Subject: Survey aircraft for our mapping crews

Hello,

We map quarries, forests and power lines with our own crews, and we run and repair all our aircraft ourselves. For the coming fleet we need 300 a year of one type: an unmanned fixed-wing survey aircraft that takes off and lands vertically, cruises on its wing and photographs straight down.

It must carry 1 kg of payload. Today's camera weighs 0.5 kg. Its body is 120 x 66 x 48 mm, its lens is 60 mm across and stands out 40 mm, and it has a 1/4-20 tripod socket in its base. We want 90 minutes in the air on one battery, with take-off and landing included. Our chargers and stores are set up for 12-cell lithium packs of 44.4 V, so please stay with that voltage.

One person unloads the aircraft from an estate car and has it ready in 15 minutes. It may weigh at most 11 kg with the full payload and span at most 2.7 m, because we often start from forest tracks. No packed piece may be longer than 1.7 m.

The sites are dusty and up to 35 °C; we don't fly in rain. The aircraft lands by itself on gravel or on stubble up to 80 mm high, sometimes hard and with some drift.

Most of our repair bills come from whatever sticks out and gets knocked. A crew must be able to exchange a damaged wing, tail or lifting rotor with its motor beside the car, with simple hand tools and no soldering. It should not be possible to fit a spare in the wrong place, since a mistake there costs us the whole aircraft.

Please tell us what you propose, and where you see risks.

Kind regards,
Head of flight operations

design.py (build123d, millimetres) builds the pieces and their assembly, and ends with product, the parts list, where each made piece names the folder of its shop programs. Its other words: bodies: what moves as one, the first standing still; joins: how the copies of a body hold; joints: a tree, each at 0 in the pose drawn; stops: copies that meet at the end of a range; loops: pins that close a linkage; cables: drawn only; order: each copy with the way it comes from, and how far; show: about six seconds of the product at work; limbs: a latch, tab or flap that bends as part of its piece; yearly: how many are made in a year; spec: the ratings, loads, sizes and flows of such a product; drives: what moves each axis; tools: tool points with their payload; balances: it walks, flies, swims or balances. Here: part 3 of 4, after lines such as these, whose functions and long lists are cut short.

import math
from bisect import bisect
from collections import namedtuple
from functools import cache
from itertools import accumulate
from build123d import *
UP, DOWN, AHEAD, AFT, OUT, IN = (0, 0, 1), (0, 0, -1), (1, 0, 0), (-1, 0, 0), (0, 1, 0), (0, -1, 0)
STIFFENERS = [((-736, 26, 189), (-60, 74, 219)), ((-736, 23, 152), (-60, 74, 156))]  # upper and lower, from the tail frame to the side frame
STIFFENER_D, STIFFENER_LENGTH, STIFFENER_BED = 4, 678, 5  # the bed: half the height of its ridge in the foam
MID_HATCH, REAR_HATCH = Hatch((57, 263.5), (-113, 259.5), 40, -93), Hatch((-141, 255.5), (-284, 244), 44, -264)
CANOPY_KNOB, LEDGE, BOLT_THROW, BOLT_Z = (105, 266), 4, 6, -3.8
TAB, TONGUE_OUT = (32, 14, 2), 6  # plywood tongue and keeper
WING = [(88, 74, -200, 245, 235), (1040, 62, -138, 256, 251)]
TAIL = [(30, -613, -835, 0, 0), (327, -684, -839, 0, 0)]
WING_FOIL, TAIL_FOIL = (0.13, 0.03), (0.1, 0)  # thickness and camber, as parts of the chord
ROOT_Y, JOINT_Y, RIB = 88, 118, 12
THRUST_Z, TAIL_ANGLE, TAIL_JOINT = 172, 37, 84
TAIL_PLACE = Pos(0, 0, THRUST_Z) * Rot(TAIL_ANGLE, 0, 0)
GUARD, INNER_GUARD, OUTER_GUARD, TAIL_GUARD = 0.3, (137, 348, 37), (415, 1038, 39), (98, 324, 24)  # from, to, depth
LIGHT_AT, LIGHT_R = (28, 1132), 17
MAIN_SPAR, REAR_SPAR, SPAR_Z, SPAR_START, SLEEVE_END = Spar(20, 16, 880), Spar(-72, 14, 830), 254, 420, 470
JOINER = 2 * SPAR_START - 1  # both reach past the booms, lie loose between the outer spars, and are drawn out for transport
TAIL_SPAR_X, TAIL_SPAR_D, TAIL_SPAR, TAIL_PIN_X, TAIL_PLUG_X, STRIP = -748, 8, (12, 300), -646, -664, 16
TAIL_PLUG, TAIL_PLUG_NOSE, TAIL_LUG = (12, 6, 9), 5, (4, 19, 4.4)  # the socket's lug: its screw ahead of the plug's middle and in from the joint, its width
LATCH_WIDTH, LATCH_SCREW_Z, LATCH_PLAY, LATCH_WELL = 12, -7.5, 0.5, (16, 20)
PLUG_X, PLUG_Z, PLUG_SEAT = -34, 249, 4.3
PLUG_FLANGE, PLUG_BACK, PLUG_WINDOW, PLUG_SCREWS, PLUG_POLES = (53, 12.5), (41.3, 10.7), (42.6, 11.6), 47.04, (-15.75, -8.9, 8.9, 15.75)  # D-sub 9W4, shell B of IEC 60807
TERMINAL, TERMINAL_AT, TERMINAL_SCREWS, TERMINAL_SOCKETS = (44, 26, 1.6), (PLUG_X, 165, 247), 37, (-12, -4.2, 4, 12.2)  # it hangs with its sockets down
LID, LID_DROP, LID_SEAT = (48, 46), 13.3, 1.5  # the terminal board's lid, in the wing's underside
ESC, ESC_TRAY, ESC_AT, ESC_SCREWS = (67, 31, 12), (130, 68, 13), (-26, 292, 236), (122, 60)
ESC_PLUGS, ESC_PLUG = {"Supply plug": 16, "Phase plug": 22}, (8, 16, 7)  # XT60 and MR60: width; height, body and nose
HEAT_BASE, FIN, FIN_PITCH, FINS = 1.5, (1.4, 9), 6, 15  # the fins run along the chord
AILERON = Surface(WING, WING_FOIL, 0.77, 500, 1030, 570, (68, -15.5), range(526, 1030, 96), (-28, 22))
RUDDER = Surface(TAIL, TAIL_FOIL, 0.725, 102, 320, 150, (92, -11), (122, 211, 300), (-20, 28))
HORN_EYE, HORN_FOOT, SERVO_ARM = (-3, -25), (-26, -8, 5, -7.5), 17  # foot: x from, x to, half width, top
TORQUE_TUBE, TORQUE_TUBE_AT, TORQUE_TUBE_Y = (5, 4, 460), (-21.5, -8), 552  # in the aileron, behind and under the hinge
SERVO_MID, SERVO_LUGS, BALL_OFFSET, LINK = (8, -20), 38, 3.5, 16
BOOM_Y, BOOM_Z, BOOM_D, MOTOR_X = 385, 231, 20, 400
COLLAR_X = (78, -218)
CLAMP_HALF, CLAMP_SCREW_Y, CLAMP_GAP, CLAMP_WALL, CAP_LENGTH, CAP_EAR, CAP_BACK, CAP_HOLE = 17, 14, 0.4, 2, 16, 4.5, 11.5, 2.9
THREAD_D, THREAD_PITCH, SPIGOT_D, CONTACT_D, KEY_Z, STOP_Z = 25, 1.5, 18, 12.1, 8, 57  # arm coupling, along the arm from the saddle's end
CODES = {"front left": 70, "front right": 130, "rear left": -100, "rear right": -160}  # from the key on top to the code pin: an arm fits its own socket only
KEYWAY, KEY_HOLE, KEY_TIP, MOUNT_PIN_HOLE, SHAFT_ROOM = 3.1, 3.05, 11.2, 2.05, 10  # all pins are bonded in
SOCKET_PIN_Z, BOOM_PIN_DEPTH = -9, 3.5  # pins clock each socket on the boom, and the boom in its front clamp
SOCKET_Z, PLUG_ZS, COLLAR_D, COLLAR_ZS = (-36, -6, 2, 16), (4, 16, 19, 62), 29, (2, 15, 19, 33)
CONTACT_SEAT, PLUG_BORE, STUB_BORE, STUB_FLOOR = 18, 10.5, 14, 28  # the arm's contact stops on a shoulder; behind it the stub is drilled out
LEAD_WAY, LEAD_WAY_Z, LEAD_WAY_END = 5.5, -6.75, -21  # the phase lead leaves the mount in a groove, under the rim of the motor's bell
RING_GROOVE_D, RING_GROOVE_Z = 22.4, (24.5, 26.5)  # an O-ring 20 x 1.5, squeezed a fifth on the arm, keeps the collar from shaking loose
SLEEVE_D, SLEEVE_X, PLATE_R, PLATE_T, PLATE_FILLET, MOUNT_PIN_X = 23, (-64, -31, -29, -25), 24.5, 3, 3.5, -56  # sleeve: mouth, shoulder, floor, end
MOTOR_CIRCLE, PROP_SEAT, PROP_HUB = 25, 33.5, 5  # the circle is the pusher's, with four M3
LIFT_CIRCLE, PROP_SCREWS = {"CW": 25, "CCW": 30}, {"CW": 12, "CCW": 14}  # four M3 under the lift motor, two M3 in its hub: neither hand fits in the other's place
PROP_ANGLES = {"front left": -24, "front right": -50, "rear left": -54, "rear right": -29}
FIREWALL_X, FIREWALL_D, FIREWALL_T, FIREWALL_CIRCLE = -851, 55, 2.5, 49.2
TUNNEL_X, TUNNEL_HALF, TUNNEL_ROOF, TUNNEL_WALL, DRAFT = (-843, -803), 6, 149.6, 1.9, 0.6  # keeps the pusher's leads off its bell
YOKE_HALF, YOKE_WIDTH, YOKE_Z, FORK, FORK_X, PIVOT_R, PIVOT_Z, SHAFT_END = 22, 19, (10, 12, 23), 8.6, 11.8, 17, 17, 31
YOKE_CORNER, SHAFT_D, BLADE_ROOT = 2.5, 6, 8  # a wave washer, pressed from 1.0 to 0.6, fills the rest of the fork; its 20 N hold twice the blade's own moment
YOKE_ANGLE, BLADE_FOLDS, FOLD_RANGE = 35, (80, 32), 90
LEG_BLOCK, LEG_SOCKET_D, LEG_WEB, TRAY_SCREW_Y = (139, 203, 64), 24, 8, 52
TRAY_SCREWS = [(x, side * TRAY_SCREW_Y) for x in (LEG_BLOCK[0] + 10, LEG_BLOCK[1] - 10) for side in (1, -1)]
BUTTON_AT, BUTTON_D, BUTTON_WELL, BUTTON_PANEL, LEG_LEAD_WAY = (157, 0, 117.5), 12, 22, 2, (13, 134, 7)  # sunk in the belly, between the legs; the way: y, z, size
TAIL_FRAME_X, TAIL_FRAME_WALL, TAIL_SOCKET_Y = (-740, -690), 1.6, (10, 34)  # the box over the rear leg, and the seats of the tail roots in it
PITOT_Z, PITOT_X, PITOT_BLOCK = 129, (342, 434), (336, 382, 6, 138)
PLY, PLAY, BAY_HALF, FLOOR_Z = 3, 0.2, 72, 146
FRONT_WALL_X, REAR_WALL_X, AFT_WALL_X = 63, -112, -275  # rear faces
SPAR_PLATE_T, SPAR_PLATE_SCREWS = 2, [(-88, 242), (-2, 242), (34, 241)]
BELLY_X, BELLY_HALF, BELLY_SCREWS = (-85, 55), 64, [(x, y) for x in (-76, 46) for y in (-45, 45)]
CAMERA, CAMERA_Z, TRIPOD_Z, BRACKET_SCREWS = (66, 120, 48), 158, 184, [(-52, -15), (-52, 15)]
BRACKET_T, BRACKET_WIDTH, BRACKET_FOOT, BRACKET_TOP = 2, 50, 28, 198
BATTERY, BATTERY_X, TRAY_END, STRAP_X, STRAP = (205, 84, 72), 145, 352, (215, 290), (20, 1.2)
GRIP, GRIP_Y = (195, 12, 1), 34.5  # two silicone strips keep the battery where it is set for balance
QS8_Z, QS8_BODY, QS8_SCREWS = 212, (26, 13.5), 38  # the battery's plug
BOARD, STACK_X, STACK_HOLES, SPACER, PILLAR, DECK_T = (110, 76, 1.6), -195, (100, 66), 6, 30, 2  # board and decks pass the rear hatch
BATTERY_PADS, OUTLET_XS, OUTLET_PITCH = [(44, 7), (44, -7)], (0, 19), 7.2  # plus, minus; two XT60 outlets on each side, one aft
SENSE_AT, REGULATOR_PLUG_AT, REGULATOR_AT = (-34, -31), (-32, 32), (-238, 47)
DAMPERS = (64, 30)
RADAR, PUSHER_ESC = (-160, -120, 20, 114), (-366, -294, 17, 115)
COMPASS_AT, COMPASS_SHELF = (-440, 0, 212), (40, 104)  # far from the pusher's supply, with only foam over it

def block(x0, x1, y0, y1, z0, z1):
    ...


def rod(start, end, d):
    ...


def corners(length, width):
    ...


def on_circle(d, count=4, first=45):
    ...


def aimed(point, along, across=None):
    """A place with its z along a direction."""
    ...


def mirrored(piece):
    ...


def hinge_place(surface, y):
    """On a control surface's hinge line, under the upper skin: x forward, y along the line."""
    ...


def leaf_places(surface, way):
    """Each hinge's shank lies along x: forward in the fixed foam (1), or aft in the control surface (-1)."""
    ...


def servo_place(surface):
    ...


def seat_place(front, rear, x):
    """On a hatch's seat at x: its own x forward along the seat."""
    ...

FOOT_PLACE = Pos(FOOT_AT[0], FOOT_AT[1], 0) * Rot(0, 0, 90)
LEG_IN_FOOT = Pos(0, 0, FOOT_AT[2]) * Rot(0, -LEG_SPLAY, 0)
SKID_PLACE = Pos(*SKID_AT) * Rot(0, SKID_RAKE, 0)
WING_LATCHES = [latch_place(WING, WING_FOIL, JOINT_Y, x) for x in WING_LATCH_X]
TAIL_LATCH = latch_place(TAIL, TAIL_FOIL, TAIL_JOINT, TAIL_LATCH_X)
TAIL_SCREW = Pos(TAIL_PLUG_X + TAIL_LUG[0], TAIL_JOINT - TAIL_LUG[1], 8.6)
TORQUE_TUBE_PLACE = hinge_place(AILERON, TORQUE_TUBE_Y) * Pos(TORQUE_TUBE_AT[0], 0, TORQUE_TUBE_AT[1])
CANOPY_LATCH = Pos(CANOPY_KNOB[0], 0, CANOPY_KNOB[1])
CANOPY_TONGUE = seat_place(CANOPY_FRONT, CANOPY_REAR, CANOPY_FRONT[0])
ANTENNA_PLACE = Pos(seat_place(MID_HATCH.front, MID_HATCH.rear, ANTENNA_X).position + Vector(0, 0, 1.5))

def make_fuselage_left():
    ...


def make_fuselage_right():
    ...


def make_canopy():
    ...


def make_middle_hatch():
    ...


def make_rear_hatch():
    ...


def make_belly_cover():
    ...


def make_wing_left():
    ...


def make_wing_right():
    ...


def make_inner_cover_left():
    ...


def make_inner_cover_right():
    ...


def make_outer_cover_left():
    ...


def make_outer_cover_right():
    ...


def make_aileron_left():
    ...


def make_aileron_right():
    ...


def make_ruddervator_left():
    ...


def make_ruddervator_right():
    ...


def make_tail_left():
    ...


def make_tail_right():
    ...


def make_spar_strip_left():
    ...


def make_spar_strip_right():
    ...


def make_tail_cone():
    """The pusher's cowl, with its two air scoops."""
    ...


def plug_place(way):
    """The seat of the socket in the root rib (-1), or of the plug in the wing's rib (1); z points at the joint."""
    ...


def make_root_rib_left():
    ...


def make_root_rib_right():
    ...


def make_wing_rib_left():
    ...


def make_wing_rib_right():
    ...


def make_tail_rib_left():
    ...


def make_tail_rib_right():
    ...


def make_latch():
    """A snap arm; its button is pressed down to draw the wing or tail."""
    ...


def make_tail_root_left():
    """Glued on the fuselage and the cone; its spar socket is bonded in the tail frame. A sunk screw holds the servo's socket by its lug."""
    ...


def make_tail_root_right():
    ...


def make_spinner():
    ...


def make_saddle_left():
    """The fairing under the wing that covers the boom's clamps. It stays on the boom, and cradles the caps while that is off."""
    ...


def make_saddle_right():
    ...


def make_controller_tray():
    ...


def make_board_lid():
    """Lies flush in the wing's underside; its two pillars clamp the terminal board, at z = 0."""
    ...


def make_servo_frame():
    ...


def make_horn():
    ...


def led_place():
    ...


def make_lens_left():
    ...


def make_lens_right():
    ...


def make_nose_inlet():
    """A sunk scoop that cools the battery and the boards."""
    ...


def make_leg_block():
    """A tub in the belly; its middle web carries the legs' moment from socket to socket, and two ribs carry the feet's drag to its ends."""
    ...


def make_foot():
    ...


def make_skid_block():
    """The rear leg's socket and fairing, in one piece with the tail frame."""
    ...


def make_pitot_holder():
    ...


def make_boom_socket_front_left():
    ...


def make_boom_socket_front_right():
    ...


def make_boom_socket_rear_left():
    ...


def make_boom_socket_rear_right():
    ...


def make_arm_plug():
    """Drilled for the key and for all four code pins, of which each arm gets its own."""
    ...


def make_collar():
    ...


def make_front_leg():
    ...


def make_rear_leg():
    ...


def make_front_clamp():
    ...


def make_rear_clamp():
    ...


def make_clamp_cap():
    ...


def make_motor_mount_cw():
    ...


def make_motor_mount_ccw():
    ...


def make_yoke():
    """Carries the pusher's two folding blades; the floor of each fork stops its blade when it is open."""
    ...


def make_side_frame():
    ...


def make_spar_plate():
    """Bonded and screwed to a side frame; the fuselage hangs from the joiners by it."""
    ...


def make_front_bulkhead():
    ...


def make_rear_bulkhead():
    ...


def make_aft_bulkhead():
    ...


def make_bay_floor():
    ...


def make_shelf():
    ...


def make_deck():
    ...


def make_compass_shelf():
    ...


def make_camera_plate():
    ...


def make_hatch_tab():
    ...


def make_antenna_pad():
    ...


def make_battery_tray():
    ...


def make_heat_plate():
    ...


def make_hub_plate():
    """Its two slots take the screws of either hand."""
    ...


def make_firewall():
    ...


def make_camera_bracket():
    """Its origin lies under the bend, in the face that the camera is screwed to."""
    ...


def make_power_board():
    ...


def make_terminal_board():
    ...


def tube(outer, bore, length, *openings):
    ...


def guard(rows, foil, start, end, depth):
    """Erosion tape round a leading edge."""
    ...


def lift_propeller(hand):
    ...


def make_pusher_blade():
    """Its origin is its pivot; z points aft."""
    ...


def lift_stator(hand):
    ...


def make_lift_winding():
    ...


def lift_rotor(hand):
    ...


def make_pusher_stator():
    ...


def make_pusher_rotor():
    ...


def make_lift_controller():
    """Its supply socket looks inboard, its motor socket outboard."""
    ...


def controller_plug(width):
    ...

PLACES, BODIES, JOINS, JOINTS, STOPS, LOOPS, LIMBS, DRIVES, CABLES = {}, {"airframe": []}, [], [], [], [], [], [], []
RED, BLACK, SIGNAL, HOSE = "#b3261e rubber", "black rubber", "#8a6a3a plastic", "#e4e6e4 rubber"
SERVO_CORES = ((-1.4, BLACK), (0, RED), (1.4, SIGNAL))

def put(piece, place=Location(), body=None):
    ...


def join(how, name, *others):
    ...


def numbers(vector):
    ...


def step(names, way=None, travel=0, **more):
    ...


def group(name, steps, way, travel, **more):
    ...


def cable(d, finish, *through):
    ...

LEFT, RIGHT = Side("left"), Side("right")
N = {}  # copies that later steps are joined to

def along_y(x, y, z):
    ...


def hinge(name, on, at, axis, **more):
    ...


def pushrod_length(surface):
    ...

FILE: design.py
def fit_surface(side, surface, piece, fixed, bed):
    """A control surface with its hinges, horn, servo and pushrod."""
    name = f"{piece.lower()} {side.name}"
    arm_body, rod_body = name + " servo", name + " pushrod"
    line = side.on(hinge_place(surface, surface.rod))
    (sx, sz), (hx, hz) = surface.servo, HORN_EYE
    moving = side.own(piece, name)
    horn = join("glue", line.put("Horn", body=name), moving)
    steps = [step(moving)]
    if surface is AILERON:
        steps.append(line.step(join("glue", side.put("Torque tube", TORQUE_TUBE_PLACE * along_y(0, 0, 0), name), moving, horn), DOWN, 20))
    steps.append(line.step(horn, DOWN, 20))
    for leaf, flap in zip(leaf_places(surface, 1), leaf_places(surface, -1)):
        steps.append(side.on(flap).step([join("glue", side.put("Hinge leaf", leaf), fixed), join("glue", side.put("Hinge flap", flap, name), moving)], AHEAD, 20))
    steps = side.on(leaf).group(piece.lower(), steps, AFT, 40)
    frame = join("glue", line.put("Servo frame", Pos(sx + SERVO_MID[0], SERVO_MID[1], sz) * Rot(0, 0, 90)), bed)
    servo, arm = line.put("Servo", along_y(sx, 0, sz)), line.put("Servo arm", aimed((sx, 0, sz), OUT, DOWN), arm_body)
    screws = [line.put("Tapping screw", aimed((sx + SERVO_MID[0] + k * SERVO_LUGS / 2, SERVO_MID[1], sz - 1), DOWN)) for k in (1, -1)]
    steps += [line.step(frame, DOWN, 25), line.step([servo, arm], DOWN, 25), line.step(screws, DOWN, 20)]
    eyes = [Vector(sx, BALL_OFFSET, sz - SERVO_ARM), Vector(hx, BALL_OFFSET, hz)]
    run = (eyes[1] - eyes[0]).normalized()
    threaded = line.put(f"{piece} pushrod", aimed((eyes[0] + eyes[1] + run * pushrod_length(surface)) / 2, run), rod_body)
    ends = [[line.put("Link", aimed(eye, OUT, run * way), rod_body), line.put("Link ball", aimed(eye, OUT, AHEAD), body)] for eye, way, body in zip(eyes, (1, -1), (arm_body, name))]
    pushrod_steps = [step(threaded)]
    for eye, way, end in zip(eyes, (run, -run), ends):
        pushrod_steps += [line.step(line.put("Link nut", aimed(eye + way * LINK, way), rod_body), -way, 12), line.step(end, -way, 12)]
    steps += line.group(piece.lower() + " pushrod", pushrod_steps, DOWN, 30)
    steps.append(line.step([line.put("Link screw", along_y(eye.X, 2 * BALL_OFFSET - 1, eye.Z), body) for eye, body in zip(eyes, (arm_body, name))], OUT, 12))
    steps.append(line.step([line.put("Link nut", aimed((eye.X, -1, eye.Z), IN), body) for eye, body in zip(eyes, (arm_body, name))], IN, 6))
    axis = line.way(OUT) * side.sign
    hinge(name, "airframe", line.point(), axis, range=list(surface.range))
    hinge(arm_body, "airframe", line.point((sx, -8, sz)), axis)
    hinge(rod_body, arm_body, line.point(eyes[0]), axis)
    LOOPS.append({"between": [rod_body, name], "at": numbers(line.point(eyes[1])), "axis": numbers(axis)})
    DRIVES.append({"joint": name, "by": [servo, arm], "rated": 0.4, "peak": 0.85, "speed": 340})  # the servo's 0.6 N m and 500 deg/s, through the 17 to 25 linkage
    return steps


def fit_latch(side, place, keeper):
    here = side.on(place)
    latch = join("snap", here.put("Latch"), keeper)
    LIMBS.append({"name": latch.lower().replace("-", " "), "of": latch, "box": [[-27, -7, -4], [-1, 7, 0]], "at": numbers(here.point((-1, 0, -2.5))),
                  "axis": numbers(here.way(IN) * side.sign), "range": [0, 7]})
    return [here.step(latch, AFT, 15), here.step(here.put("Tapping screw", aimed((3, 0, LATCH_SCREW_Z), AFT)), AFT, 30)]


def fit_d_sub(side, piece, way):
    seat = side.on(plug_place(way))
    return [seat.step(seat.put(piece), UP, 20), seat.step([seat.put("Tapping screw", Pos(k * PLUG_SCREWS / 2, 0, 1)) for k in (1, -1)], UP, 15)]


def fit_lock_nuts(places, way):
    """On plywood, each over a washer."""
    return [step([put("Washer", place) for place in places], way, 10), step([put("Lock nut", place * Pos(0, 0, 0.5)) for place in places], way, 10)]


def side_frame_steps(side):
    """A side frame, with its spar plate on the inner face."""
    frame, plate = (put(piece, aimed((0, side.sign * (BAY_HALF + way * t / 2) + t / 2, 0), IN, AHEAD)) for piece, way, t in (("Side frame", 1, PLY), ("Spar plate", -1, SPAR_PLATE_T)))
    N["frame " + side.name] = join("glue", frame, plate)
    seats = [along_y(x, BAY_HALF + PLY, z) for x, z in SPAR_PLATE_SCREWS]
    return [step(frame), side.step(plate, IN, 10), side.step([side.put("Washer", seat) for seat in seats], OUT, 10),
            side.step([side.put("Deck screw", seat * Pos(0, 0, 0.5)) for seat in seats], OUT, 15)]


def leg_block_steps():
    N["legs"], panel_place = put("Leg block"), aimed(BUTTON_AT, DOWN, AHEAD)
    inserts = [join("press", put("Insert", Pos(x, y, FLOOR_Z - PLY)), N["legs"]) for x, y in TRAY_SCREWS]  # knurled, and melted in
    steps = [step(N["legs"]), step(inserts, UP, 10), step(put("Arming button", panel_place), DOWN, 25), step(put("Button nut", Pos(*BUTTON_AT) * Pos(0, 0, BUTTON_PANEL)), UP, 30)]
    return [*group("leg block", steps, DOWN, 20), step([put("Washer", Pos(x, y, FLOOR_Z)) for x, y in TRAY_SCREWS], UP, 10),
            step([put("Button screw", Pos(x, y, FLOOR_Z + 0.5)) for x, y in TRAY_SCREWS], UP, 15)]


def frame_steps():
    """The plywood frame and the tail's carbon stiffeners, with the battery tray and the avionics."""
    def upright(x):
        return aimed((x, 0, 0), AHEAD, OUT)

    left, right = side_frame_steps(LEFT), side_frame_steps(RIGHT)
    sides = [N["frame left"], N["frame right"]]
    front, rear = join("glue", put("Front bulkhead", upright(FRONT_WALL_X)), *sides), join("glue", put("Rear bulkhead", upright(REAR_WALL_X)), *sides)
    floor, aft = join("glue", put("Bay floor", Pos(0, 0, FLOOR_Z)), *sides), put("Aft bulkhead", upright(AFT_WALL_X))
    shelf, tray = join("glue", put("Shelf", Pos(0, 0, FLOOR_Z)), rear, aft), join("glue", put("Battery tray", Pos(0, 0, FLOOR_Z - PLY)), front)
    nuts = [join("press", put("Tee nut", Pos(x, y, FLOOR_Z + PLY)), floor) for x, y in BELLY_SCREWS]  # held by their prongs, which aren't drawn
    socket = aimed((FRONT_WALL_X, 0, QS8_Z), AHEAD, OUT)
    N.update(aft=aft, tray=tray, skid=put("Skid block"), socket=put("Battery socket", socket))
    rods = {side: [join("glue", side.put("Stiffener", aimed(start, Vector(end) - Vector(start), UP)), N["frame " + side.name], aft, N["skid"], N[side.name]) for start, end in STIFFENERS]
            for side in (LEFT, RIGHT)}
    steps = [*left, step([front, rear], IN, 20), *group("floor", [step(floor), step(nuts, UP, 10)], DOWN, 20), *group("right frame", right, IN, 20), step(shelf, AFT, 20), step(aft, AFT, 20),
             step(rods[LEFT], OUT, 30), step(N["skid"], IN, 30), step(rods[RIGHT], IN, 30), step(tray, AHEAD, 20), *leg_block_steps(), step(N["socket"], AFT, 25),
             step([put("Long cap screw", socket * aimed((k * QS8_SCREWS / 2, 0, -3), DOWN)) for k in (1, -1)], AFT, 20),
             *fit_lock_nuts([socket * Pos(k * QS8_SCREWS / 2, 0, PLY) for k in (1, -1)], AHEAD),
             step(join("glue", put("Airspeed sensor", aimed((260, 0, FLOOR_Z - PLY), DOWN, AHEAD)), tray), DOWN, 15),
             step(join("glue", put("Landing radar", aimed(((RADAR[0] + RADAR[1]) / 2, 0, FLOOR_Z), DOWN, AHEAD)), shelf), DOWN, 20),
             step(join("glue", put("Servo regulator", Pos(*REGULATOR_AT, FLOOR_Z + PLY)), shelf), UP, 25)]

    def at_corners(piece, z, turned=Location()):
        return [put(piece, Pos(STACK_X + x, y, z) * turned) for x, y in corners(*STACK_HOLES)]

    z = FLOOR_Z + PLY
    steps += [step(at_corners("Spacer", z), UP, 15), step(at_corners("Nut", FLOOR_Z, Rot(180, 0, 0)), DOWN, 10), step(put("Power board", Pos(STACK_X, 0, z + SPACER)), UP, 60)]
    z += SPACER + BOARD[2]
    steps.append(step(at_corners("Pillar", z), UP, 15))
    deck, z = put("Deck", Pos(STACK_X, 0, z + PILLAR)), z + PILLAR + DECK_T
    dampers = [join("glue", put("Damper", Pos(STACK_X + x, y, z)), deck) for x, y in corners(*DAMPERS)]
    steps += [step(deck, UP, 40), step(at_corners("Pillar", z), UP, 15), step(dampers, UP, 35), step(join("glue", put("Autopilot", Pos(STACK_X, 0, z + 5)), *dampers), UP, 40)]
    deck, z = put("Deck", Pos(STACK_X, 0, z + PILLAR)), z + PILLAR + DECK_T
    steps += [step(deck, UP, 40), step(at_corners("Deck screw", z), UP, 15),
              step([join("glue", put(piece, Pos(STACK_X + x, 0, z)), deck) for piece, x in (("Radio", 31), ("Survey receiver", -31))], UP, 20)]
    return steps


def fuselage_steps():
    N["left"], N["right"] = halves = put("Fuselage left"), put("Fuselage right")
    frame = frame_steps()
    join("glue", halves[0], halves[1], N["frame left"], N["aft"], N["legs"], N["skid"])
    join("glue", halves[1], N["frame right"], N["aft"], N["legs"], N["skid"])
    shelf = join("glue", put("Compass shelf", Pos(*COMPASS_AT) * Pos(0, 0, -DECK_T)), *halves)
    compass = [step(shelf), step(join("glue", put("Compass", Pos(*COMPASS_AT)), shelf), UP, 10)]
    holder = put("Pitot holder")
    pitot = [step(holder), step(join("glue", put("Pitot tube", aimed((PITOT_X[0], 0, PITOT_Z), AHEAD)), holder), AFT, 100)]  # the tube goes in from behind, with both hoses on it
    keepers = [put("Hatch tab", place * Pos(-21 - TAB[1] / 2, 0, -TAB[2]) * Rot(0, 0, 90)) for place in (CANOPY_LATCH, *(seat_place(h.front, h.rear, h.knob) for h in (MID_HATCH, REAR_HATCH)))]
    inlays = [put("Nose inlet"), put("Pusher controller", Pos((PUSHER_ESC[0] + PUSHER_ESC[1]) / 2, 0, PUSHER_ESC[3])), *keepers]
    for name in (holder, *inlays):
        join("glue", name, *halves)
    steps = [step(halves[0]), *group("frame", frame, IN, 170), step(inlays, IN, 60), *group("pitot", pitot, IN, 60), *group("compass", compass, IN, 110), step(halves[1], IN, 100)]
    for side in (LEFT, RIGHT):
        N["root " + side.name] = rib = join("glue", side.own("Root rib"), N[side.name])
        steps += side.group("root rib", [step(rib), *fit_d_sub(side, "Wing socket", -1)], OUT, 30)
        leg = side.on(FOOT_PLACE * LEG_IN_FOOT)
        strut = join("glue", leg.put("Front leg"), N["legs"])
        steps += [leg.step(strut, DOWN, 30), leg.step(join("glue", side.put("Foot", FOOT_PLACE), strut), DOWN, 15)]
    steps += [step(put(piece, along_y(spar.x, -JOINER / 2, SPAR_Z)), IN, JOINER) for piece, spar in (("Main joiner", MAIN_SPAR), ("Rear joiner", REAR_SPAR))]
    cone = join("glue", put("Tail cone"), *halves)
    steps += [step(cone, AFT, 30), LEFT.on(SKID_PLACE).step(join("glue", put("Rear leg", SKID_PLACE), N["skid"]), DOWN, 30)]
    for side in (LEFT, RIGHT):
        N["tail root " + side.name] = root = join("glue", side.on(TAIL_PLACE).own("Tail root"), N[side.name], cone, N["skid"])
        steps.append(side.on(TAIL_PLACE).step(root, OUT, 70))
    return steps


def camera_steps():
    plate = put("Camera plate", Pos(0, 0, FLOOR_Z - PLY))
    foot = FLOOR_Z + BRACKET_T
    module = [step(plate), step(put("Camera bracket", Pos(-CAMERA[0] / 2, 0, FLOOR_Z)), UP, 15), step([put("Cap screw", Pos(x, y, foot)) for x, y in BRACKET_SCREWS], UP, 15),
              *fit_lock_nuts([aimed((x, y, FLOOR_Z - PLY), DOWN) for x, y in BRACKET_SCREWS], DOWN), step(join("glue", put("Belly cover"), plate), DOWN, 20),
              step(put("Camera", Pos(0, 0, CAMERA_Z)), UP, 90), step(put("Camera screw", aimed((-CAMERA[0] / 2 - BRACKET_T, 0, TRIPOD_Z), AFT)), AFT, 15)]
    return [*group("camera", module, DOWN, 100), step([put("Button screw", aimed((x, y, FLOOR_Z - PLY), DOWN)) for x, y in BELLY_SCREWS], DOWN, 45)]


def pusher_steps():
    fixed = LEFT.on(aimed((FIREWALL_X, 0, THRUST_Z), AFT, IN))
    spin = fixed.on(Rot(0, 0, YOKE_ANGLE))
    stator, rotor = fixed.put("Pusher stator"), spin.put("Pusher rotor", body="pusher")
    motor = [step(fixed.put("Firewall")), step([stator, rotor], AHEAD, 40), step([fixed.put("Button screw", Pos(x, y, FIREWALL_T)) for x, y in on_circle(MOTOR_CIRCLE)], AFT, 15)]
    yoke = spin.put("Yoke", body="pusher")
    steps = [*group("pusher motor", motor, AFT, 60), step([fixed.put("Long tapping screw", Pos(x, y, FIREWALL_T)) for x, y in on_circle(FIREWALL_CIRCLE)], AFT, 15), step(yoke, AFT, 30),
             spin.step(spin.put("Set screw", aimed((0, 6.5, PIVOT_Z), OUT), "pusher"), OUT, 10), step(spin.put("Shaft nut", Pos(0, 0, YOKE_Z[2]), "pusher"), AFT, 15),
             step(spin.put("Spinner", body="pusher"), AFT, 40), step(spin.put("Cap screw", Pos(0, 0, SHAFT_END + 5), "pusher"), AFT, 30)]
    hinge("pusher", "airframe", fixed.point((0, 0, -20)), AFT)
    DRIVES.append({"joint": "pusher", "by": [stator, rotor], "rated": 0.7, "peak": 1.1, "speed": 7000 * 6})  # 0.05 N m an ampere, 22 A at most
    for k, fold in enumerate(BLADE_FOLDS):
        name, fork = f"pusher blade {k + 1}", spin.on(Rot(0, 0, 180 * k) * Pos(PIVOT_R, 0, PIVOT_Z))
        one = fork.put("Pusher blade", Pos(0, (BLADE_ROOT - FORK) / 2, 0) * Rot(0, -fold, 0), name)
        washer = fork.put("Wave washer", aimed((0, FORK / 2, 0), IN), "pusher")
        steps += [fork.step(washer, AHEAD, 20), fork.on(Rot(0, -fold, 0)).step(one, AHEAD, 40), fork.step(fork.put("Pivot screw", aimed((0, YOKE_WIDTH / 2, 0), OUT), "pusher"), OUT, 30)]
        hinge(name, "pusher", fork.point(), fork.way(IN), range=[-fold, FOLD_RANGE - fold], holds_by=[washer, one])  # the washer holds it against its weight; its spin opens it
        STOPS.append({"joint": name, "at": -fold, "between": [one, yoke]})
    return steps


def tail_steps(side):
    tail = side.on(TAIL_PLACE)
    foam, rib, root = tail.own("Tail"), tail.own("Tail rib"), N["tail root " + side.name]
    spar = join("glue", tail.put("Tail spar", along_y(TAIL_SPAR_X, TAIL_SPAR[0] + 1, 0)), foam, rib)
    socket = tail.put("Tail socket", along_y(TAIL_PLUG_X, TAIL_JOINT, 0))
    fittings = [join("glue", tail.put("Tail pin", along_y(TAIL_PIN_X, TAIL_JOINT - 12, 0)), rib), join("glue", tail.put("Tail plug", along_y(TAIL_PLUG_X, TAIL_JOINT, 0)), rib)]
    steps = [step(foam), tail.step(spar, DOWN, 20), tail.step(join("glue", tail.own("Spar strip"), foam), DOWN, 20),
             *tail.group("tail rib", [step(join("glue", rib, foam)), *fit_latch(tail, TAIL_LATCH, root), tail.step(fittings, IN, 20)], IN, 100),
             *fit_surface(tail, RUDDER, "Ruddervator", foam, foam), tail.step(join("glue", tail.own("Tail guard"), foam), AHEAD, 40)]
    servo = tail.on(servo_place(RUDDER))
    for shift, colour in SERVO_CORES:
        x, y, depth = TAIL_PLUG_X - 1.4 + shift, 12 + shift, TAIL_PLUG[2]
        cable(1.3, colour, (tail.point((x, TAIL_JOINT + depth, 0)), tail.way(OUT)), (servo.point((21 + shift, SERVO_MID[1] - 15, 2)), servo.way(OUT)))
        route = [((STACK_X - 41, y, 201), AFT), ((-300, y, 195), AFT), ((-635, 6 + shift, 196), AFT), ((x, 24, 202), OUT), ((x, 40, 203), OUT)]
        cable(1.3, colour, *((side.point(point), side.way(way)) for point, way in route), *((tail.point((x, TAIL_JOINT - back, 0)), tail.way(OUT)) for back in (22, depth)))
    return [tail.step(socket, OUT, 30), tail.step(tail.put("Long tapping screw", TAIL_SCREW), UP, 20), *tail.group("tail", steps, OUT, 90)]


def pylon_steps(side, caps):
    """Saddle, boom and sockets are bonded and wired on the bench, and go under the wing as one."""
    saddle = side.own("Saddle")
    boom = join("clamp", side.put("Boom", aimed((COLLAR_X[1] - SOCKET_Z[1], BOOM_Y, BOOM_Z), AHEAD, UP)), *caps)
    steps = [step(saddle), step(caps, UP, 50), step(boom, AHEAD, 310)]
    for where, x, way in zip(("front", "rear"), COLLAR_X, (AHEAD, AFT)):
        end = side.on(aimed((x, BOOM_Y, BOOM_Z), way, UP))
        socket = join("glue", end.put(f"Boom socket {where} {side.name}"), boom, saddle)
        pin = join("glue", end.put("Socket pin", aimed((THREAD_D / 2, 0, SOCKET_PIN_Z), AFT)), socket)
        steps += side.group(where + " socket", [step(socket), step(pin, UP, 10), step(join("glue", end.put("Arm socket"), socket), way, 30)], way, 50)
    return side.group("pylon", steps, DOWN, 50)


def controller_steps(side, cover):
    """Both controllers are plugged in under the wing; then their finned plate is screwed up."""
    bay = side.on(Pos(*ESC_AT) * Rot(0, 0, 90))
    plate = bay.put("Heat plate")
    places = [bay.on(Pos(0, k * (ESC[1] + 1) / 2, 0)) for k in (1, -1)]
    controllers = [join("glue", place.put("Lift controller"), plate) for place in places]
    steps = [step(plate), step(controllers, UP, 20)]
    for way, piece in zip((-1, 1), ESC_PLUGS):  # held by their sprung contacts and pulled by hand
        plugs = [join("press", place.put(piece, aimed((way * ESC[0] / 2, 0, ESC[2] / 2), (way, 0, 0), OUT)), controller) for place, controller in zip(places, controllers)]
        steps.append(bay.step(plugs, (way, 0, 0), 15))
    return [step(join("glue", bay.put("Controller tray"), cover), DOWN, 25), *side.group("controllers", steps, DOWN, 25),
            step([bay.put("Tapping screw", aimed((x, y, -HEAT_BASE), DOWN)) for x, y in corners(*ESC_SCREWS)], DOWN, 15)]


def wing_steps(side):
    foam, rib, inner, outer = (side.own(piece) for piece in ("Wing", "Wing rib", "Inner cover", "Outer cover"))
    join("glue", foam, rib, inner, outer)
    steps, caps, screws = [step(foam)], [], []
    for name, piece, spar in (("Main", "Front clamp", MAIN_SPAR), ("Rear", "Rear clamp", REAR_SPAR)):
        seat = side.on(Pos(spar.x, BOOM_Y, BOOM_Z))
        sleeve = join("glue", side.put(name + " sleeve", along_y(spar.x, JOINT_Y, SPAR_Z)), foam, rib)
        outer_spar, clamp = join("glue", side.put(name + " spar", along_y(spar.x, SPAR_START, SPAR_Z)), sleeve, foam), join("glue", seat.put(piece), sleeve)
        pin = [step(join("glue", seat.put("Key pin", aimed((0, 0, BOOM_D / 2 + BOOM_PIN_DEPTH), DOWN)), clamp), DOWN, 20)] if spar is MAIN_SPAR else []
        steps += side.group(name.lower() + " spar", [step(sleeve), side.step(clamp, OUT, 120), *pin, side.step(outer_spar, OUT, 60)], DOWN, 50)
        caps.append(seat.put("Clamp cap"))
        screws += [seat.put("Clamp screw", aimed((0, k * CLAMP_SCREW_Y, -CAP_EAR), DOWN)) for k in (1, -1)]
    root = [step(rib), *fit_d_sub(side, "Wing plug", 1), *(s for place in WING_LATCHES for s in fit_latch(side, place, N["root " + side.name]))]
    lid = side.on(Pos(*TERMINAL_AT) * Pos(0, 0, -TERMINAL[2]))
    terminal = [step(put("Terminal board", aimed(side.point(TERMINAL_AT), DOWN, (-side.sign, 0, 0))), DOWN, 25), step(lid.put("Board lid"), DOWN, 25),
                step([lid.put("Long tapping screw", aimed((k * TERMINAL_SCREWS / 2, 0, -LID_SEAT), DOWN)) for k in (1, -1)], DOWN, 30)]
    steps += [step([inner, outer], DOWN, 40), *side.group("wing rib", root, IN, 70), *terminal, *pylon_steps(side, caps), step(screws, DOWN, 30), *controller_steps(side, inner)]
    lens = join("glue", side.own("Lens"), foam)
    led = join("glue", side.put("Red light" if side is LEFT else "Green light", led_place()), lens)
    steps += [*fit_surface(side, AILERON, "Aileron", foam, outer), *side.group("light", [step(lens), side.step(led, IN, 12)], DOWN, 35),
              step([join("glue", side.own(piece), foam) for piece in ("Inner guard", "Outer guard")], AHEAD, 50)]
    return side.group("wing", steps, OUT, 340)

def arm_steps(side, where):
    way, collar_x = (AHEAD, COLLAR_X[0]) if where == "front" else (AFT, COLLAR_X[1])
    name = f"{where} {side.name}"
    rotor_body = name + " rotor"
    turning = "CCW" if name in ("front right", "rear left") else "CW"
    end = side.on(aimed((collar_x, BOOM_Y, BOOM_Z), way, UP))
    head = side.on(aimed((way[0] * MOTOR_X, BOOM_Y, BOOM_Z), UP, way))
    motor = head.on(Pos(0, 0, PLATE_T - SLEEVE_D / 2))
    spin = Pos(motor.point()) * Rot(0, 0, PROP_ANGLES[name])
    plug, mount = end.put("Arm plug"), head.put(f"Motor mount {turning}")
    arm = join("glue", end.put(where.capitalize() + " arm", Pos(0, 0, PLUG_ZS[2])), plug, mount)
    stator, rotor = motor.put(f"Lift stator {turning}"), put(f"Lift rotor {turning}", spin, rotor_body)
    collar = [step(end.put("Collar")), step(end.put("Collar ring", Pos(0, 0, sum(RING_GROOVE_Z) / 2)), way, 10)]
    coded = LEFT.on(end.place() * Rot(0, 0, CODES[name]))
    pins = [frame.step(join("glue", frame.put(piece, aimed((KEY_TIP, 0, KEY_Z), AFT)), plug), AHEAD, 10) for frame, piece in ((end, "Key pin"), (coded, "Code pin"))]
    contact = join("glue", end.put("Arm contact"), plug)  # last: the motor's lead is fed down the arm and out through the plug, and soldered to it there
    steps = [step(plug), *pins,
             step(arm, way, 50), *group(name + " collar", collar, way, 300), step(end.put("Stop screw", aimed((BOOM_D / 2, 0, STOP_Z), AHEAD)), UP, 10), step(mount, way, 45),
             step(join("glue", head.put("Mount pin", Pos(MOUNT_PIN_X, 0, -11)), mount), DOWN, 30), step([stator, motor.put(f"Lift winding {turning}"), rotor], UP, 20),
             step([head.put("Button screw", aimed((x, y, -SLEEVE_D / 2), DOWN)) for x, y in on_circle(LIFT_CIRCLE[turning])], DOWN, 15), end.step(contact, DOWN, 20)]
    top = PROP_SEAT + PROP_HUB
    hinge(rotor_body, "airframe", motor.point((0, 0, 12)), UP if turning == "CCW" else DOWN)
    DRIVES.append({"joint": rotor_body, "by": [stator, rotor], "rated": 0.55, "peak": 0.9, "speed": 8000 * 6})  # 25 N at 6200 rpm in hover, 42 N at full speed
    start, low = abs(collar_x) - MOTOR_X, LEAD_WAY_Z + 0.25
    head.cable(5, BLACK, *((point, AHEAD) for point in ((start + CONTACT_SEAT, 0, 0), (start + PLUG_ZS[3], 0, 0), (MOUNT_PIN_X, 4, -4), (SLEEVE_X[2], 0, low), (-22.5, 0, low))))
    return [*group(name + " arm", steps, way, 30), step(put("Propeller " + turning, spin * Pos(0, 0, PROP_SEAT), rotor_body), UP, 20),
            step(put("Hub plate", spin * Pos(0, 0, top), rotor_body), UP, 10),
            step([put("Long cap screw", spin * Pos(k * PROP_SCREWS[turning] / 2, 0, top + 2), rotor_body) for k in (1, -1)], UP, 20)]


def battery_steps():
    grips = [join("glue", put("Grip strip", Pos(BATTERY_X + BATTERY[0] / 2, k * GRIP_Y, FLOOR_Z)), N["tray"]) for k in (1, -1)]
    battery = put("Battery", Pos(BATTERY_X, 0, FLOOR_Z + GRIP[2]))
    straps = [join("tie", put("Strap", Pos(x, 0, FLOOR_Z)), battery) for x in STRAP_X]
    join("glue", N["tray"], *straps)
    plug = join("press", put("Battery plug", aimed((FRONT_WALL_X, 0, QS8_Z), AHEAD, OUT)), N["socket"])  # held by its sprung contacts and pulled by hand
    return [step(grips, UP, 140), step(plug, AHEAD, 20), step(battery, UP, 140), step(straps, in_place="tied")]


def hatch_steps(piece, latch, tongue, pivot_z, more=lambda foam: []):
    """Tongue first, then the rear end is pressed down and the bolt springs under its keeper."""
    name = piece.lower()
    foam = put(piece)
    housing, bolt = join("glue", put("Bolt housing", latch), foam), put("Hatch bolt", latch, name + " bolt")
    tab = join("glue", put("Hatch tab", tongue * Pos(TONGUE_OUT - TAB[1] / 2, 0, -TAB[2]) * Rot(0, 0, 90)), foam)
    forward = LEFT.on(latch).way(AHEAD)
    JOINTS.append({"name": name + " bolt", "type": "slide", "on": "airframe", "moves": name + " bolt", "at": numbers(LEFT.on(latch).point((0, 0, BOLT_Z))), "axis": numbers(forward),
                   "range": [0, BOLT_THROW], "holds_by": [housing, bolt]})  # the latch's own spring, undrawn, keeps it shut
    STOPS.extend({"joint": name + " bolt", "at": at, "between": [bolt, housing]} for at in (0, BOLT_THROW))
    return group(name, [step(foam), step(tab, DOWN, 10), step([housing, bolt], DOWN, 60), *more(foam)], None, 0,
                 turn={"at": [tongue.position.X + 4, 0, pivot_z], "axis": list(OUT), "angle": 10}, path=[[-7, 0, 3], [0, 0, 70]], aside={bolt: numbers(forward * BOLT_THROW)})


def antenna_steps(hatch):
    pad_piece = join("glue", put("Antenna pad", ANTENNA_PLACE * Pos(0, 0, -2)), hatch)
    return group("antenna socket", [step(pad_piece), step(put("Antenna socket", ANTENNA_PLACE), DOWN, 25), step(put("Antenna nut", ANTENNA_PLACE), UP, 25)], DOWN, 30)


ORDER = [*fuselage_steps(), *camera_steps(), *pusher_steps(), *(s for side in (LEFT, RIGHT) for s in tail_steps(side) + wing_steps(side)),
         *(s for where in ("front", "rear") for side in (LEFT, RIGHT) for s in arm_steps(side, where)), *battery_steps(),
         *hatch_steps("Canopy", CANOPY_LATCH, CANOPY_TONGUE, 226),
         *(s for piece, h, more in (("Rear hatch", REAR_HATCH, lambda foam: []), ("Middle hatch", MID_HATCH, antenna_steps))
           for s in hatch_steps(piece, seat_place(h.front, h.rear, h.knob), seat_place(h.front, h.rear, h.front[0]), h.front[1] + 8, more)),
         step([put(piece, ANTENNA_PLACE * Pos(0, 0, 11)) for piece in ("Antenna ferrule", "Antenna")], UP, 20)]

# Supply rails
# - 44.4 V (12S, 50.4 V full, 14 Ah, 10 C): battery with its fuse - QS8 anti-spark plug, 150 A - 10 AWG - power board with its shunts; 4 A in cruise, 36 A in hover,
#   110 A for seconds at the most. Pulling this plug isolates every drive. Each of the five controllers (22 A at the peak) has its own 30 A blade fuse, XT60 outlet and
#   pair of 14 AWG leads, and each lift controller its own two 40 A contacts in the wing's 9W4. A 4 A fuse and 20 AWG go to the servo regulator.
#   Surges are clamped from 57 V, to 70 V at 22 A; all that hangs on this rail bears 75 V or more.
# - 6 V, 10 A: servo regulator - two 18 AWG leads - the autopilot's servo rail, with a self-resetting fuse at each outlet - four servos (2 A each when stalled) and the two tip lights (20 mA each).
# - 5 V, 3 A: a 2 A fuse - the power board's converter - autopilot (0.6 A), which feeds compass, survey receiver, radio, radar, airspeed sensor and camera (2.5 A in all).
#   If this rail fails, the autopilot runs on from the servo rail.
# Drives: each lift motor hangs on a 40 A controller, by an MR60 plug, three sleeved 18 AWG phases through the boom and the three-pole plug in its collar;
# the pusher on a 60 A controller, by three of 16 AWG. That controller reads the motor's index sensor, and stops and holds the yoke level before each landing.
# The autopilot gives the pusher power only while the radar reads more than 5 m; on the ground it can only be turned slowly.
# Autopilot outputs 1 to 4 reach the lift controllers, and 6 and 7 the aileron servos, through the 9W4's five signal contacts and the terminal board;
# output 5 reaches the pusher's controller, 8 and 9 the tail servos by the plugs in the tail roots. The arming button in the belly is its safety input: it and the radio's
# stop command cut all nine outputs. There are no mechanical brakes; each servo has its potentiometer inside.
BOARD_TOP = FLOOR_Z + PLY + SPACER + BOARD[2]
OUTLET_Z, OUTLET_PLUG = BOARD_TOP + 4.2, 16  # an XT60's axis; its plug stands that far over the board's edge, and the pins reach back to that edge


def board_point(x, y):
    return (STACK_X + x, y, BOARD_TOP)


def lay_power_leads():
    for k, colour in enumerate((RED, BLACK)):
        way = 1 - 2 * k
        y = 6 * way
        cable(5.5, colour, ((BATTERY_X, 27.5 * way, 164), AFT), ((121, 16.5 * way, 188), (-4, -y, 12)), ((FRONT_WALL_X + 31, y, QS8_Z), AFT))  # slack to draw the plug
        x, pad_y = BATTERY_PADS[k]
        cable(5.5, colour, ((FRONT_WALL_X - 10, y, QS8_Z), AFT), ((-38, y, QS8_Z), AFT), ((STACK_X + x + 24, pad_y, 181), AFT), (board_point(x, pad_y), DOWN))
        edge, y = STACK_X - BOARD[0] / 2, -way * OUTLET_PITCH / 2
        cable(3.5, colour, ((edge, y, OUTLET_Z), AFT), ((edge - OUTLET_PLUG, y, OUTLET_Z), AFT), ((-285, y / 2, OUTLET_Z - 1), (-4, 0, -1)),
              ((-302, y / 2, PUSHER_ESC[3] + 18), DOWN))  # twisted, and short, for the compass's sake
        x, y = REGULATOR_PLUG_AT[0] - 2 * way, REGULATOR_PLUG_AT[1]
        cable(1.8, colour, (board_point(x, y), UP), ((STACK_X + x, y + 7.5, 180), OUT), ((STACK_X + x, REGULATOR_AT[1], 167), DOWN))
    edge, plug_end = BOARD[1] / 2, ESC_AT[1] - ESC[0] / 2 - ESC_PLUG[1]
    for side in (LEFT, RIGHT):
        for k, pole in enumerate(PLUG_POLES):  # from aft forward
            way, contact, z = k % 2 * 2 - 1, PLUG_X + pole, 202 - 5.5 * k
            colour, x = RED if way * side.sign < 0 else BLACK, STACK_X + OUTLET_XS[k // 2] + way * OUTLET_PITCH / 2
            side.cable(3.5, colour, ((x, edge, OUTLET_Z), OUT), ((x, edge + OUTLET_PLUG, OUTLET_Z), OUT), ((x, 65, OUTLET_Z + 11), UP), ((x + 16, 62, z), (5, -1, 0)),
                       ((REAR_WALL_X, 52, z + 2), (5, -0.5, 1)), ((contact - 7, 49, 234), (1, 0.8, 1.6)), ((contact, 69, PLUG_Z), OUT), ((contact, JOINT_Y - PLUG_SEAT - 9, PLUG_Z), OUT))
            middle = ESC_AT[0] + math.copysign(ESC[1] + 1, pole) / 2
            x = middle + way * OUTLET_PITCH / 2
            side.cable(3.5, colour, ((contact, JOINT_Y + PLUG_SEAT + 9, PLUG_Z), OUT), ((PLUG_X + 0.75 * pole, TERMINAL_AT[1], 252), OUT), ((x - 5, 205, 256), OUT),
                       ((x, plug_end, ESC_AT[2] + ESC[2] / 2), OUT))  # bowed, so that the plate can be lowered
        for way, to in zip((1, -1), COLLAR_X):
            x = ESC_AT[0] - way * (ESC[1] + 1) / 2
            side.cable(5, BLACK, ((x, 2 * ESC_AT[1] - plug_end, ESC_AT[2] + ESC[2] / 2), OUT), ((x, 364, 250), (0, 1, 0.3)), ((x + way * 17, BOOM_Y + way * 2.8, 242), (way, 0.1, -0.6)),
                       ((x + way * 50, BOOM_Y, BOOM_Z), (way, 0, 0)), ((to + way * (SOCKET_PIN_Z - 3), BOOM_Y, BOOM_Z), (way, 0, 0)))
    for d, colour, y in ((3, BLACK, -4.1), (3, BLACK, -1), (3, BLACK, 2.1), (1.5, SIGNAL, 4.7)):  # the pusher's phases and its index sensor
        cable(d, colour, ((PUSHER_ESC[0] + 8, y, PUSHER_ESC[3] + 18), UP), ((-385, y, 150), AFT), ((TAIL_FRAME_X[1], y, 152), AFT), ((-750, y, 151.5), (-10, 0, -1)),
              ((TUNNEL_X[1], y, 142), AFT), ((TUNNEL_X[0] + 2, y, 145), (-5, 0, 1)), ((FIREWALL_X + 2.5, y, THRUST_Z - 20.8), (-1, 0, 1.4)))


def lay_cables():
    lay_power_leads()
    pilot_front, pilot_rear, pilot_z, top_z, socket_z = STACK_X + 41, STACK_X - 41, 201, 226, TERMINAL_AT[2] - 4
    for y in (1.7, -1.7):
        cable(3, HOSE, ((PITOT_X[0], y, PITOT_Z + 0.5), AFT), ((315, y, PITOT_Z + 1), AFT), ((272, y, 139), AFT))
    for side in (LEFT, RIGHT):
        side.cable(3, SIGNAL, ((pilot_front, 16, pilot_z), AHEAD), ((-100, 22, pilot_z + 3), (3, 0, 1)), ((PLUG_X - 8, 30, 243), (2, 2, 1)), ((PLUG_X, 55, PLUG_Z), OUT),
                   ((PLUG_X, JOINT_Y - PLUG_SEAT - 9, PLUG_Z), OUT))
        side.cable(2.5, SIGNAL, ((PLUG_X, JOINT_Y + PLUG_SEAT + 9, PLUG_Z), OUT), ((PLUG_X, TERMINAL_AT[1] - TERMINAL[1] / 2, socket_z), OUT))
        edge = TERMINAL_AT[1] + TERMINAL[1] / 2
        one, light_x, servo_x, other = (PLUG_X - side.sign * x for x in TERMINAL_SOCKETS)
        for x, to in ((min(one, other), ESC_AT[0] - 4), (max(one, other), ESC_AT[0] + 4)):
            side.cable(1.6, SIGNAL, ((x, edge, socket_z), OUT), ((to, 225, 242), OUT), ((to, ESC_AT[1] - ESC[0] / 2, 242), OUT))
        servo = side.on(servo_place(AILERON))
        for shift, colour in SERVO_CORES:
            route = [(servo_x + shift, edge, socket_z), (ESC_AT[0] - 4 + shift, 215, 252), (ESC_AT[0] - 4 + shift, 260, 257), (ESC_AT[0] - 4 + shift, 490, 257)]
            cable(1.3, colour, *((side.point(point), side.way(OUT)) for point in route), (servo.point((15 + shift, -54, 10)), servo.way((0, 1, -0.8))),
                  (servo.point((15 + shift, SERVO_MID[1] - 15, 0)), servo.way(OUT)))
        side.cable(1.5, SIGNAL, ((light_x, edge, socket_z), OUT), ((-25, 215, 249), OUT), ((-23, 260, 257), OUT), ((0, 600, 257), OUT), ((0, 870, 257), OUT), ((0, 1002, 259), OUT),
                   ((3, 1019, 259), (0.35, 1, 0)), ((LIGHT_AT[0] - 3, 1081, 260), (0.35, 1, 0)), ((LIGHT_AT[0], 1098, 261), OUT), (led_place().position - Vector(0, 4, 0), OUT))
    cable(2, SIGNAL, ((pilot_rear, 0, pilot_z), AFT), ((-295, 0, 192), (-2, 0, -1)), ((-330, 0, PUSHER_ESC[3] + 18), DOWN))
    cable(2.5, SIGNAL, ((pilot_rear, 6, pilot_z + 3), AFT), ((-272, 6, 210), (-6, 0, 1)), ((COMPASS_AT[0] + 25, 0, COMPASS_AT[2] + 4), AFT))
    cable(2, BLACK, ((STACK_X - 46, -8, top_z), AFT), ((-272, -8, 219), AFT), ((COMPASS_AT[0] + 24.3, -6, COMPASS_AT[2] + 4), AFT))
    x = STACK_X + SENSE_AT[0]
    cable(2.5, SIGNAL, (board_point(*SENSE_AT), UP), ((x, -39, 177), (0, -1, 1)), ((x, -45, 190), UP), ((x, -34, pilot_z), OUT), ((x, -22, pilot_z), OUT))
    for way, colour in ((1, RED), (-1, BLACK)):  # the servo rail's supply and its return
        x, y = REGULATOR_AT[0] + 20 - 1.5 * way, REGULATOR_AT[1]
        cable(2.5, colour, ((x, y, 167), UP), ((x, y, 188), UP), ((x, 34, pilot_z), IN), ((x, 22, pilot_z), IN))
    for way in (1, -1):
        cable(2, SIGNAL, ((STACK_X + way * 16, 0, top_z + 2), (-way, 0, 0)), ((STACK_X + way * 7, 0, top_z - 7), DOWN), ((STACK_X + way * 7, 0, 209.6), DOWN))
    cable(2, SIGNAL, ((pilot_front, 0, pilot_z - 3), AHEAD), ((-128, 0, 176), DOWN), ((-128, 0, FLOOR_Z), DOWN))
    cable(2.5, BLACK, ((pilot_front, -8, pilot_z + 3), AHEAD), ((-90, -30, 198), (3, -1, 0)), ((-CAMERA[0] / 2, -40, 196), AHEAD))
    (lead_y, lead_z, _), (x, y, z) = LEG_LEAD_WAY, BUTTON_AT
    ends = {-1.2: [((LEG_BLOCK[1], lead_y, lead_z - 1.2), AHEAD), ((248, 5, 139), AHEAD)], 1.2: [((x - 7, y + 7, z + 21), (1, -1, 0)), ((x, y, z + 14), DOWN)]}  # airspeed sensor, arming button
    for up, end in ends.items():
        cable(2, SIGNAL, ((pilot_front, 11, pilot_z - 2 + up), AHEAD), ((-100, 40, 178 + up), (2, 1, -1)), ((-45, 66, 165 + up), AHEAD), ((30, 66, 165 + up), AHEAD),
              ((65, 46, 163 + up), (3, -2, -0.5)), ((108, 18, 145 + up), (3, -1, -1.6)), ((LEG_BLOCK[0], lead_y, lead_z + up), AHEAD), *end)
    cable(2, BLACK, ((STACK_X + 46, 0, top_z), AHEAD), ((-70, 0, 228), AHEAD), ((15, -15, top_z), AHEAD), ((30, 0, top_z), OUT), ((15, 15, top_z), AFT), ((-16, 8, 231), (-4, -2, 1.5)),
          (ANTENNA_PLACE.position - Vector(0, 0, 9), UP))  # with a loop, so that the hatch can be lifted off


lay_cables()


# ======================================== The product ========================================

GREY, PALE, CARBON, DARK, MOTOR_BLACK, SILVER = "#cfd3d7 plastic", "#cdd1dc plastic", "#1e2023 plastic", "#3b4148 plastic", "#141517 paint", "aluminium"
ANODISED = "#c9cbce anodised aluminium"  # clear; bare aluminium would corrode against the carbon tubes
FOAM = ["Fuselage", "Wing", "Inner cover", "Outer cover", "Aileron", "Tail", "Spar strip", "Ruddervator"]
ARM_LENGTHS = [MOTOR_X + SLEEVE_X[2] - abs(x) - PLUG_ZS[2] for x in COLLAR_X]
BOOM_LENGTH = COLLAR_X[0] - COLLAR_X[1] + 2 * SOCKET_Z[1]
ROLLED = ", roll-wrapped at 0 and 45 degrees"  # the sleeves take the booms' pitching moment in torsion


def made(material, finish, *names, **more):
    return {name: {"folder": name.lower().replace(" ", "_"), "material": material, "finish": finish, **more} for name in names}


def handed(*names):
    return [f"{name} {side}" for name in names for side in ("left", "right")]


def bought(name, finish, material, grams, **more):
    return {"bought": name, "finish": finish, "material": material, "grams": grams, **more}


def carbon(outer, bore, length, work=""):
    name = f"carbon fibre tube {outer} x {bore:g} x {length}{work}" if bore else f"carbon fibre rod {outer} x {length}"
    return bought(name, CARBON, "carbon fibre", round(math.pi / 4 * (outer ** 2 - bore ** 2) * length * 0.00155, 1))


def thread(male, d, pitch, start, end):
    return {"male": male, "d": d, "pitch": pitch, "from": numbers(start), "to": numbers(end)}


def tapped(places, z0, z1):
    return [thread(False, 3, 0.5, (x, y, z0), (x, y, z1)) for x, y in places]


def arm_tube(length):
    stop, pin = STOP_Z - PLUG_ZS[2], length + MOUNT_PIN_X - SLEEVE_X[2]
    return tube(BOOM_D, BOOM_D - 2, length, rod((0, 0, stop), (12, 0, stop), 2.2), rod((-12, 0, pin), (12, 0, pin), 2.05))


def boom_tube():
    """The leads enter by the slot between the clamps; the hole is for the front clamp's pin, the notches for the sockets'."""
    x0, x1, pin = (x - COLLAR_X[1] + SOCKET_Z[1] for x in (REAR_SPAR.x + 13, MAIN_SPAR.x - 15, MAIN_SPAR.x))
    r, notch = 6.5, SOCKET_Z[1] - SOCKET_PIN_Z

    def slot(z0, z1, width):
        return [block(0, 12, -width / 2, width / 2, z0, z1), *(rod((0, 0, z), (12, 0, z), width) for z in (z0, z1))]
    return tube(BOOM_D, BOOM_D - 2, BOOM_LENGTH, *slot(x0 + r, x1 - r, 2 * r), *slot(-1, notch, KEY_HOLE), *slot(BOOM_LENGTH - notch, BOOM_LENGTH + 1, KEY_HOLE),
                rod((0, 0, pin), (12, 0, pin), KEY_HOLE))


LIFT_MOTORS = {hand: f"brushless outrunner motor 4114, 220 rpm/V, 44.4 V, 900 W, base screws on {LIFT_CIRCLE[hand]}, hub screws on {PROP_SCREWS[hand]}" for hand in ("CW", "CCW")}
PUSHER_MOTOR = "brushless outrunner motor 3520, 190 rpm/V, 44.4 V, 1000 W, with index sensor"
SERVO, BALL_LINK, HINGE, BOLT = "wing servo 30 x 10 x 30, metal gears, 6 V, 0.6 N m", "ball link M2, 4.8 ball", "barbed nylon point hinge 3 x 35, steel pin", "sprung canopy latch, 3 mm bolt"
WHIP, TAPE = "whip antenna 900 MHz, SMA", "polyurethane leading-edge tape 0.3, self-adhesive, cut to shape"

if __name__ == "__main__":
    def at(piece, shape):
        return [place * shape for place in PLACES[piece]]

    guards = {"Inner": guard(WING, WING_FOIL, *INNER_GUARD), "Outer": guard(WING, WING_FOIL, *OUTER_GUARD), "Tail": guard(TAIL, TAIL_FOIL, *TAIL_GUARD)}
    assembly = Compound(children=[
        *at("Fuselage left", make_fuselage_left()),  # Fuselage left
        *at("Fuselage right", make_fuselage_right()),  # Fuselage right
        *at("Wing left", make_wing_left()),  # Wing left
        *at("Wing right", make_wing_right()),  # Wing right
        *at("Inner cover left", make_inner_cover_left()),  # Inner cover left
        *at("Inner cover right", make_inner_cover_right()),  # Inner cover right
        *at("Outer cover left", make_outer_cover_left()),  # Outer cover left
        *at("Outer cover right", make_outer_cover_right()),  # Outer cover right
        *at("Aileron left", make_aileron_left()),  # Aileron left
        *at("Aileron right", make_aileron_right()),  # Aileron right
        *at("Tail left", make_tail_left()),  # Tail left
        *at("Tail right", make_tail_right()),  # Tail right
        *at("Spar strip left", make_spar_strip_left()),  # Spar strip left
        *at("Spar strip right", make_spar_strip_right()),  # Spar strip right
        *at("Ruddervator left", make_ruddervator_left()),  # Ruddervator left
        *at("Ruddervator right", make_ruddervator_right()),  # Ruddervator right
        *at("Canopy", make_canopy()),  # Canopy
        *at("Middle hatch", make_middle_hatch()),  # Middle hatch
        *at("Rear hatch", make_rear_hatch()),  # Rear hatch
        *at("Belly cover", make_belly_cover()),  # Belly cover
        *at("Tail cone", make_tail_cone()),  # Tail cone
        *at("Root rib left", make_root_rib_left()),  # Root rib left
        *at("Root rib right", make_root_rib_right()),  # Root rib right
        *at("Wing rib left", make_wing_rib_left()),  # Wing rib left
        *at("Wing rib right", make_wing_rib_right()),  # Wing rib right
        *at("Tail root left", make_tail_root_left()),  # Tail root left
        *at("Tail root right", make_tail_root_right()),  # Tail root right
        *at("Tail rib left", make_tail_rib_left()),  # Tail rib left
        *at("Tail rib right", make_tail_rib_right()),  # Tail rib right
        *at("Nose inlet", make_nose_inlet()),  # Nose inlet
        *at("Horn", make_horn()),  # Horn
        *at("Foot", make_foot()),  # Foot
        *at("Saddle left", make_saddle_left()),  # Saddle left
        *at("Saddle right", make_saddle_right()),  # Saddle right
        *at("Leg block", make_leg_block()),  # Leg block
        *at("Skid block", make_skid_block()),  # Skid block
        *at("Pitot holder", make_pitot_holder()),  # Pitot holder
        *at("Controller tray", make_controller_tray()),  # Controller tray
        *at("Board lid", make_board_lid()),  # Board lid
        *at("Servo frame", make_servo_frame()),  # Servo frame
        *at("Latch", make_latch()),  # Latch
        *at("Spinner", make_spinner()),  # Spinner
        *at("Lens left", make_lens_left()),  # Lens left
        *at("Lens right", make_lens_right()),  # Lens right
        *at("Front leg", make_front_leg()),  # Front leg
        *at("Rear leg", make_rear_leg()),  # Rear leg
        *at("Side frame", make_side_frame()),  # Side frame
        *at("Spar plate", make_spar_plate()),  # Spar plate
        *at("Front bulkhead", make_front_bulkhead()),  # Front bulkhead
        *at("Rear bulkhead", make_rear_bulkhead()),  # Rear bulkhead
        *at("Aft bulkhead", make_aft_bulkhead()),  # Aft bulkhead
        *at("Bay floor", make_bay_floor()),  # Bay floor
        *at("Shelf", make_shelf()),  # Shelf
        *at("Deck", make_deck()),  # Deck
        *at("Compass shelf", make_compass_shelf()),  # Compass shelf
        *at("Camera plate", make_camera_plate()),  # Camera plate
        *at("Hatch tab", make_hatch_tab()),  # Hatch tab
        *at("Antenna pad", make_antenna_pad()),  # Antenna pad
        *at("Battery tray", make_battery_tray()),  # Battery tray
        *at("Hub plate", make_hub_plate()),  # Hub plate
        *at("Firewall", make_firewall()),  # Firewall
        *at("Heat plate", make_heat_plate()),  # Heat plate
        *at("Motor mount CW", make_motor_mount_cw()),  # Motor mount CW
        *at("Motor mount CCW", make_motor_mount_ccw()),  # Motor mount CCW
        *at("Front clamp", make_front_clamp()),  # Front clamp
        *at("Rear clamp", make_rear_clamp()),  # Rear clamp
        *at("Clamp cap", make_clamp_cap()),  # Clamp cap
        *at("Arm plug", make_arm_plug()),  # Arm plug
        *at("Boom socket front left", make_boom_socket_front_left()),  # Boom socket front left
        *at("Boom socket front right", make_boom_socket_front_right()),  # Boom socket front right
        *at("Boom socket rear left", make_boom_socket_rear_left()),  # Boom socket rear left
        *at("Boom socket rear right", make_boom_socket_rear_right()),  # Boom socket rear right
        *at("Collar", make_collar()),  # Collar
        *at("Yoke", make_yoke()),  # Yoke
        *at("Camera bracket", make_camera_bracket()),  # Camera bracket
        *at("Power board", make_power_board()),  # Power board
        *at("Terminal board", make_terminal_board()),  # Terminal board
        *at("Main joiner", tube(MAIN_SPAR.d - 2, MAIN_SPAR.d - 6, JOINER)),  # Main joiner
        *at("Rear joiner", tube(REAR_SPAR.d - 2, REAR_SPAR.d - 6, JOINER)),  # Rear joiner
        *at("Main sleeve", tube(MAIN_SPAR.d, MAIN_SPAR.d - 1.9, SLEEVE_END - JOINT_Y)),  # Main sleeve
        *at("Rear sleeve", tube(REAR_SPAR.d, REAR_SPAR.d - 1.9, SLEEVE_END - JOINT_Y)),  # Rear sleeve
        *at("Main spar", tube(MAIN_SPAR.d - 2, MAIN_SPAR.d - 4, MAIN_SPAR.end - SPAR_START)),  # Main spar
        *at("Rear spar", tube(REAR_SPAR.d - 2, REAR_SPAR.d - 4, REAR_SPAR.end - SPAR_START)),  # Rear spar
        *at("Boom", boom_tube()),  # Boom
        *at("Front arm", arm_tube(ARM_LENGTHS[0])),  # Front arm
        *at("Rear arm", arm_tube(ARM_LENGTHS[1])),  # Rear arm
        *at("Tail spar", tube(TAIL_SPAR_D, TAIL_SPAR_D - 2, TAIL_SPAR[1] - TAIL_SPAR[0] - 1)),  # Tail spar
        *at("Torque tube", tube(*TORQUE_TUBE)),  # Torque tube
        *at("Tail pin", tube(4, 0, 22)),  # Tail pin
        *at("Stiffener", tube(STIFFENER_D, 0, STIFFENER_LENGTH)),  # Stiffener
        *at("Inner guard left", guards["Inner"]),  # Inner guard left
        *at("Inner guard right", mirrored(guards["Inner"])),  # Inner guard right
        *at("Outer guard left", guards["Outer"]),  # Outer guard left
        *at("Outer guard right", mirrored(guards["Outer"])),  # Outer guard right
        *at("Tail guard left", guards["Tail"]),  # Tail guard left
        *at("Tail guard right", mirrored(guards["Tail"])),  # Tail guard right
        *at("Lift stator CW", lift_stator("CW")),  # Lift stator CW
        *at("Lift stator CCW", lift_stator("CCW")),  # Lift stator CCW
        *at("Lift winding CW", make_lift_winding()),  # Lift winding CW
        *at("Lift winding CCW", make_lift_winding()),  # Lift winding CCW
        *at("Lift rotor CW", lift_rotor("CW")),  # Lift rotor CW
        *at("Lift rotor CCW", lift_rotor("CCW")),  # Lift rotor CCW
        *at("Propeller CW", lift_propeller("CW")),  # Propeller CW
        *at("Propeller CCW", lift_propeller("CCW")),  # Propeller CCW
        *at("Pusher stator", make_pusher_stator()),  # Pusher stator
        *at("Pusher rotor", make_pusher_rotor()),  # Pusher rotor
        *at("Pusher blade", make_pusher_blade()),  # Pusher blade
        *at("Lift controller", make_lift_controller()),  # Lift controller
        *at("Supply plug", controller_plug(ESC_PLUGS["Supply plug"])),  # Supply plug
        *at("Phase plug", controller_plug(ESC_PLUGS["Phase plug"])),  # Phase plug
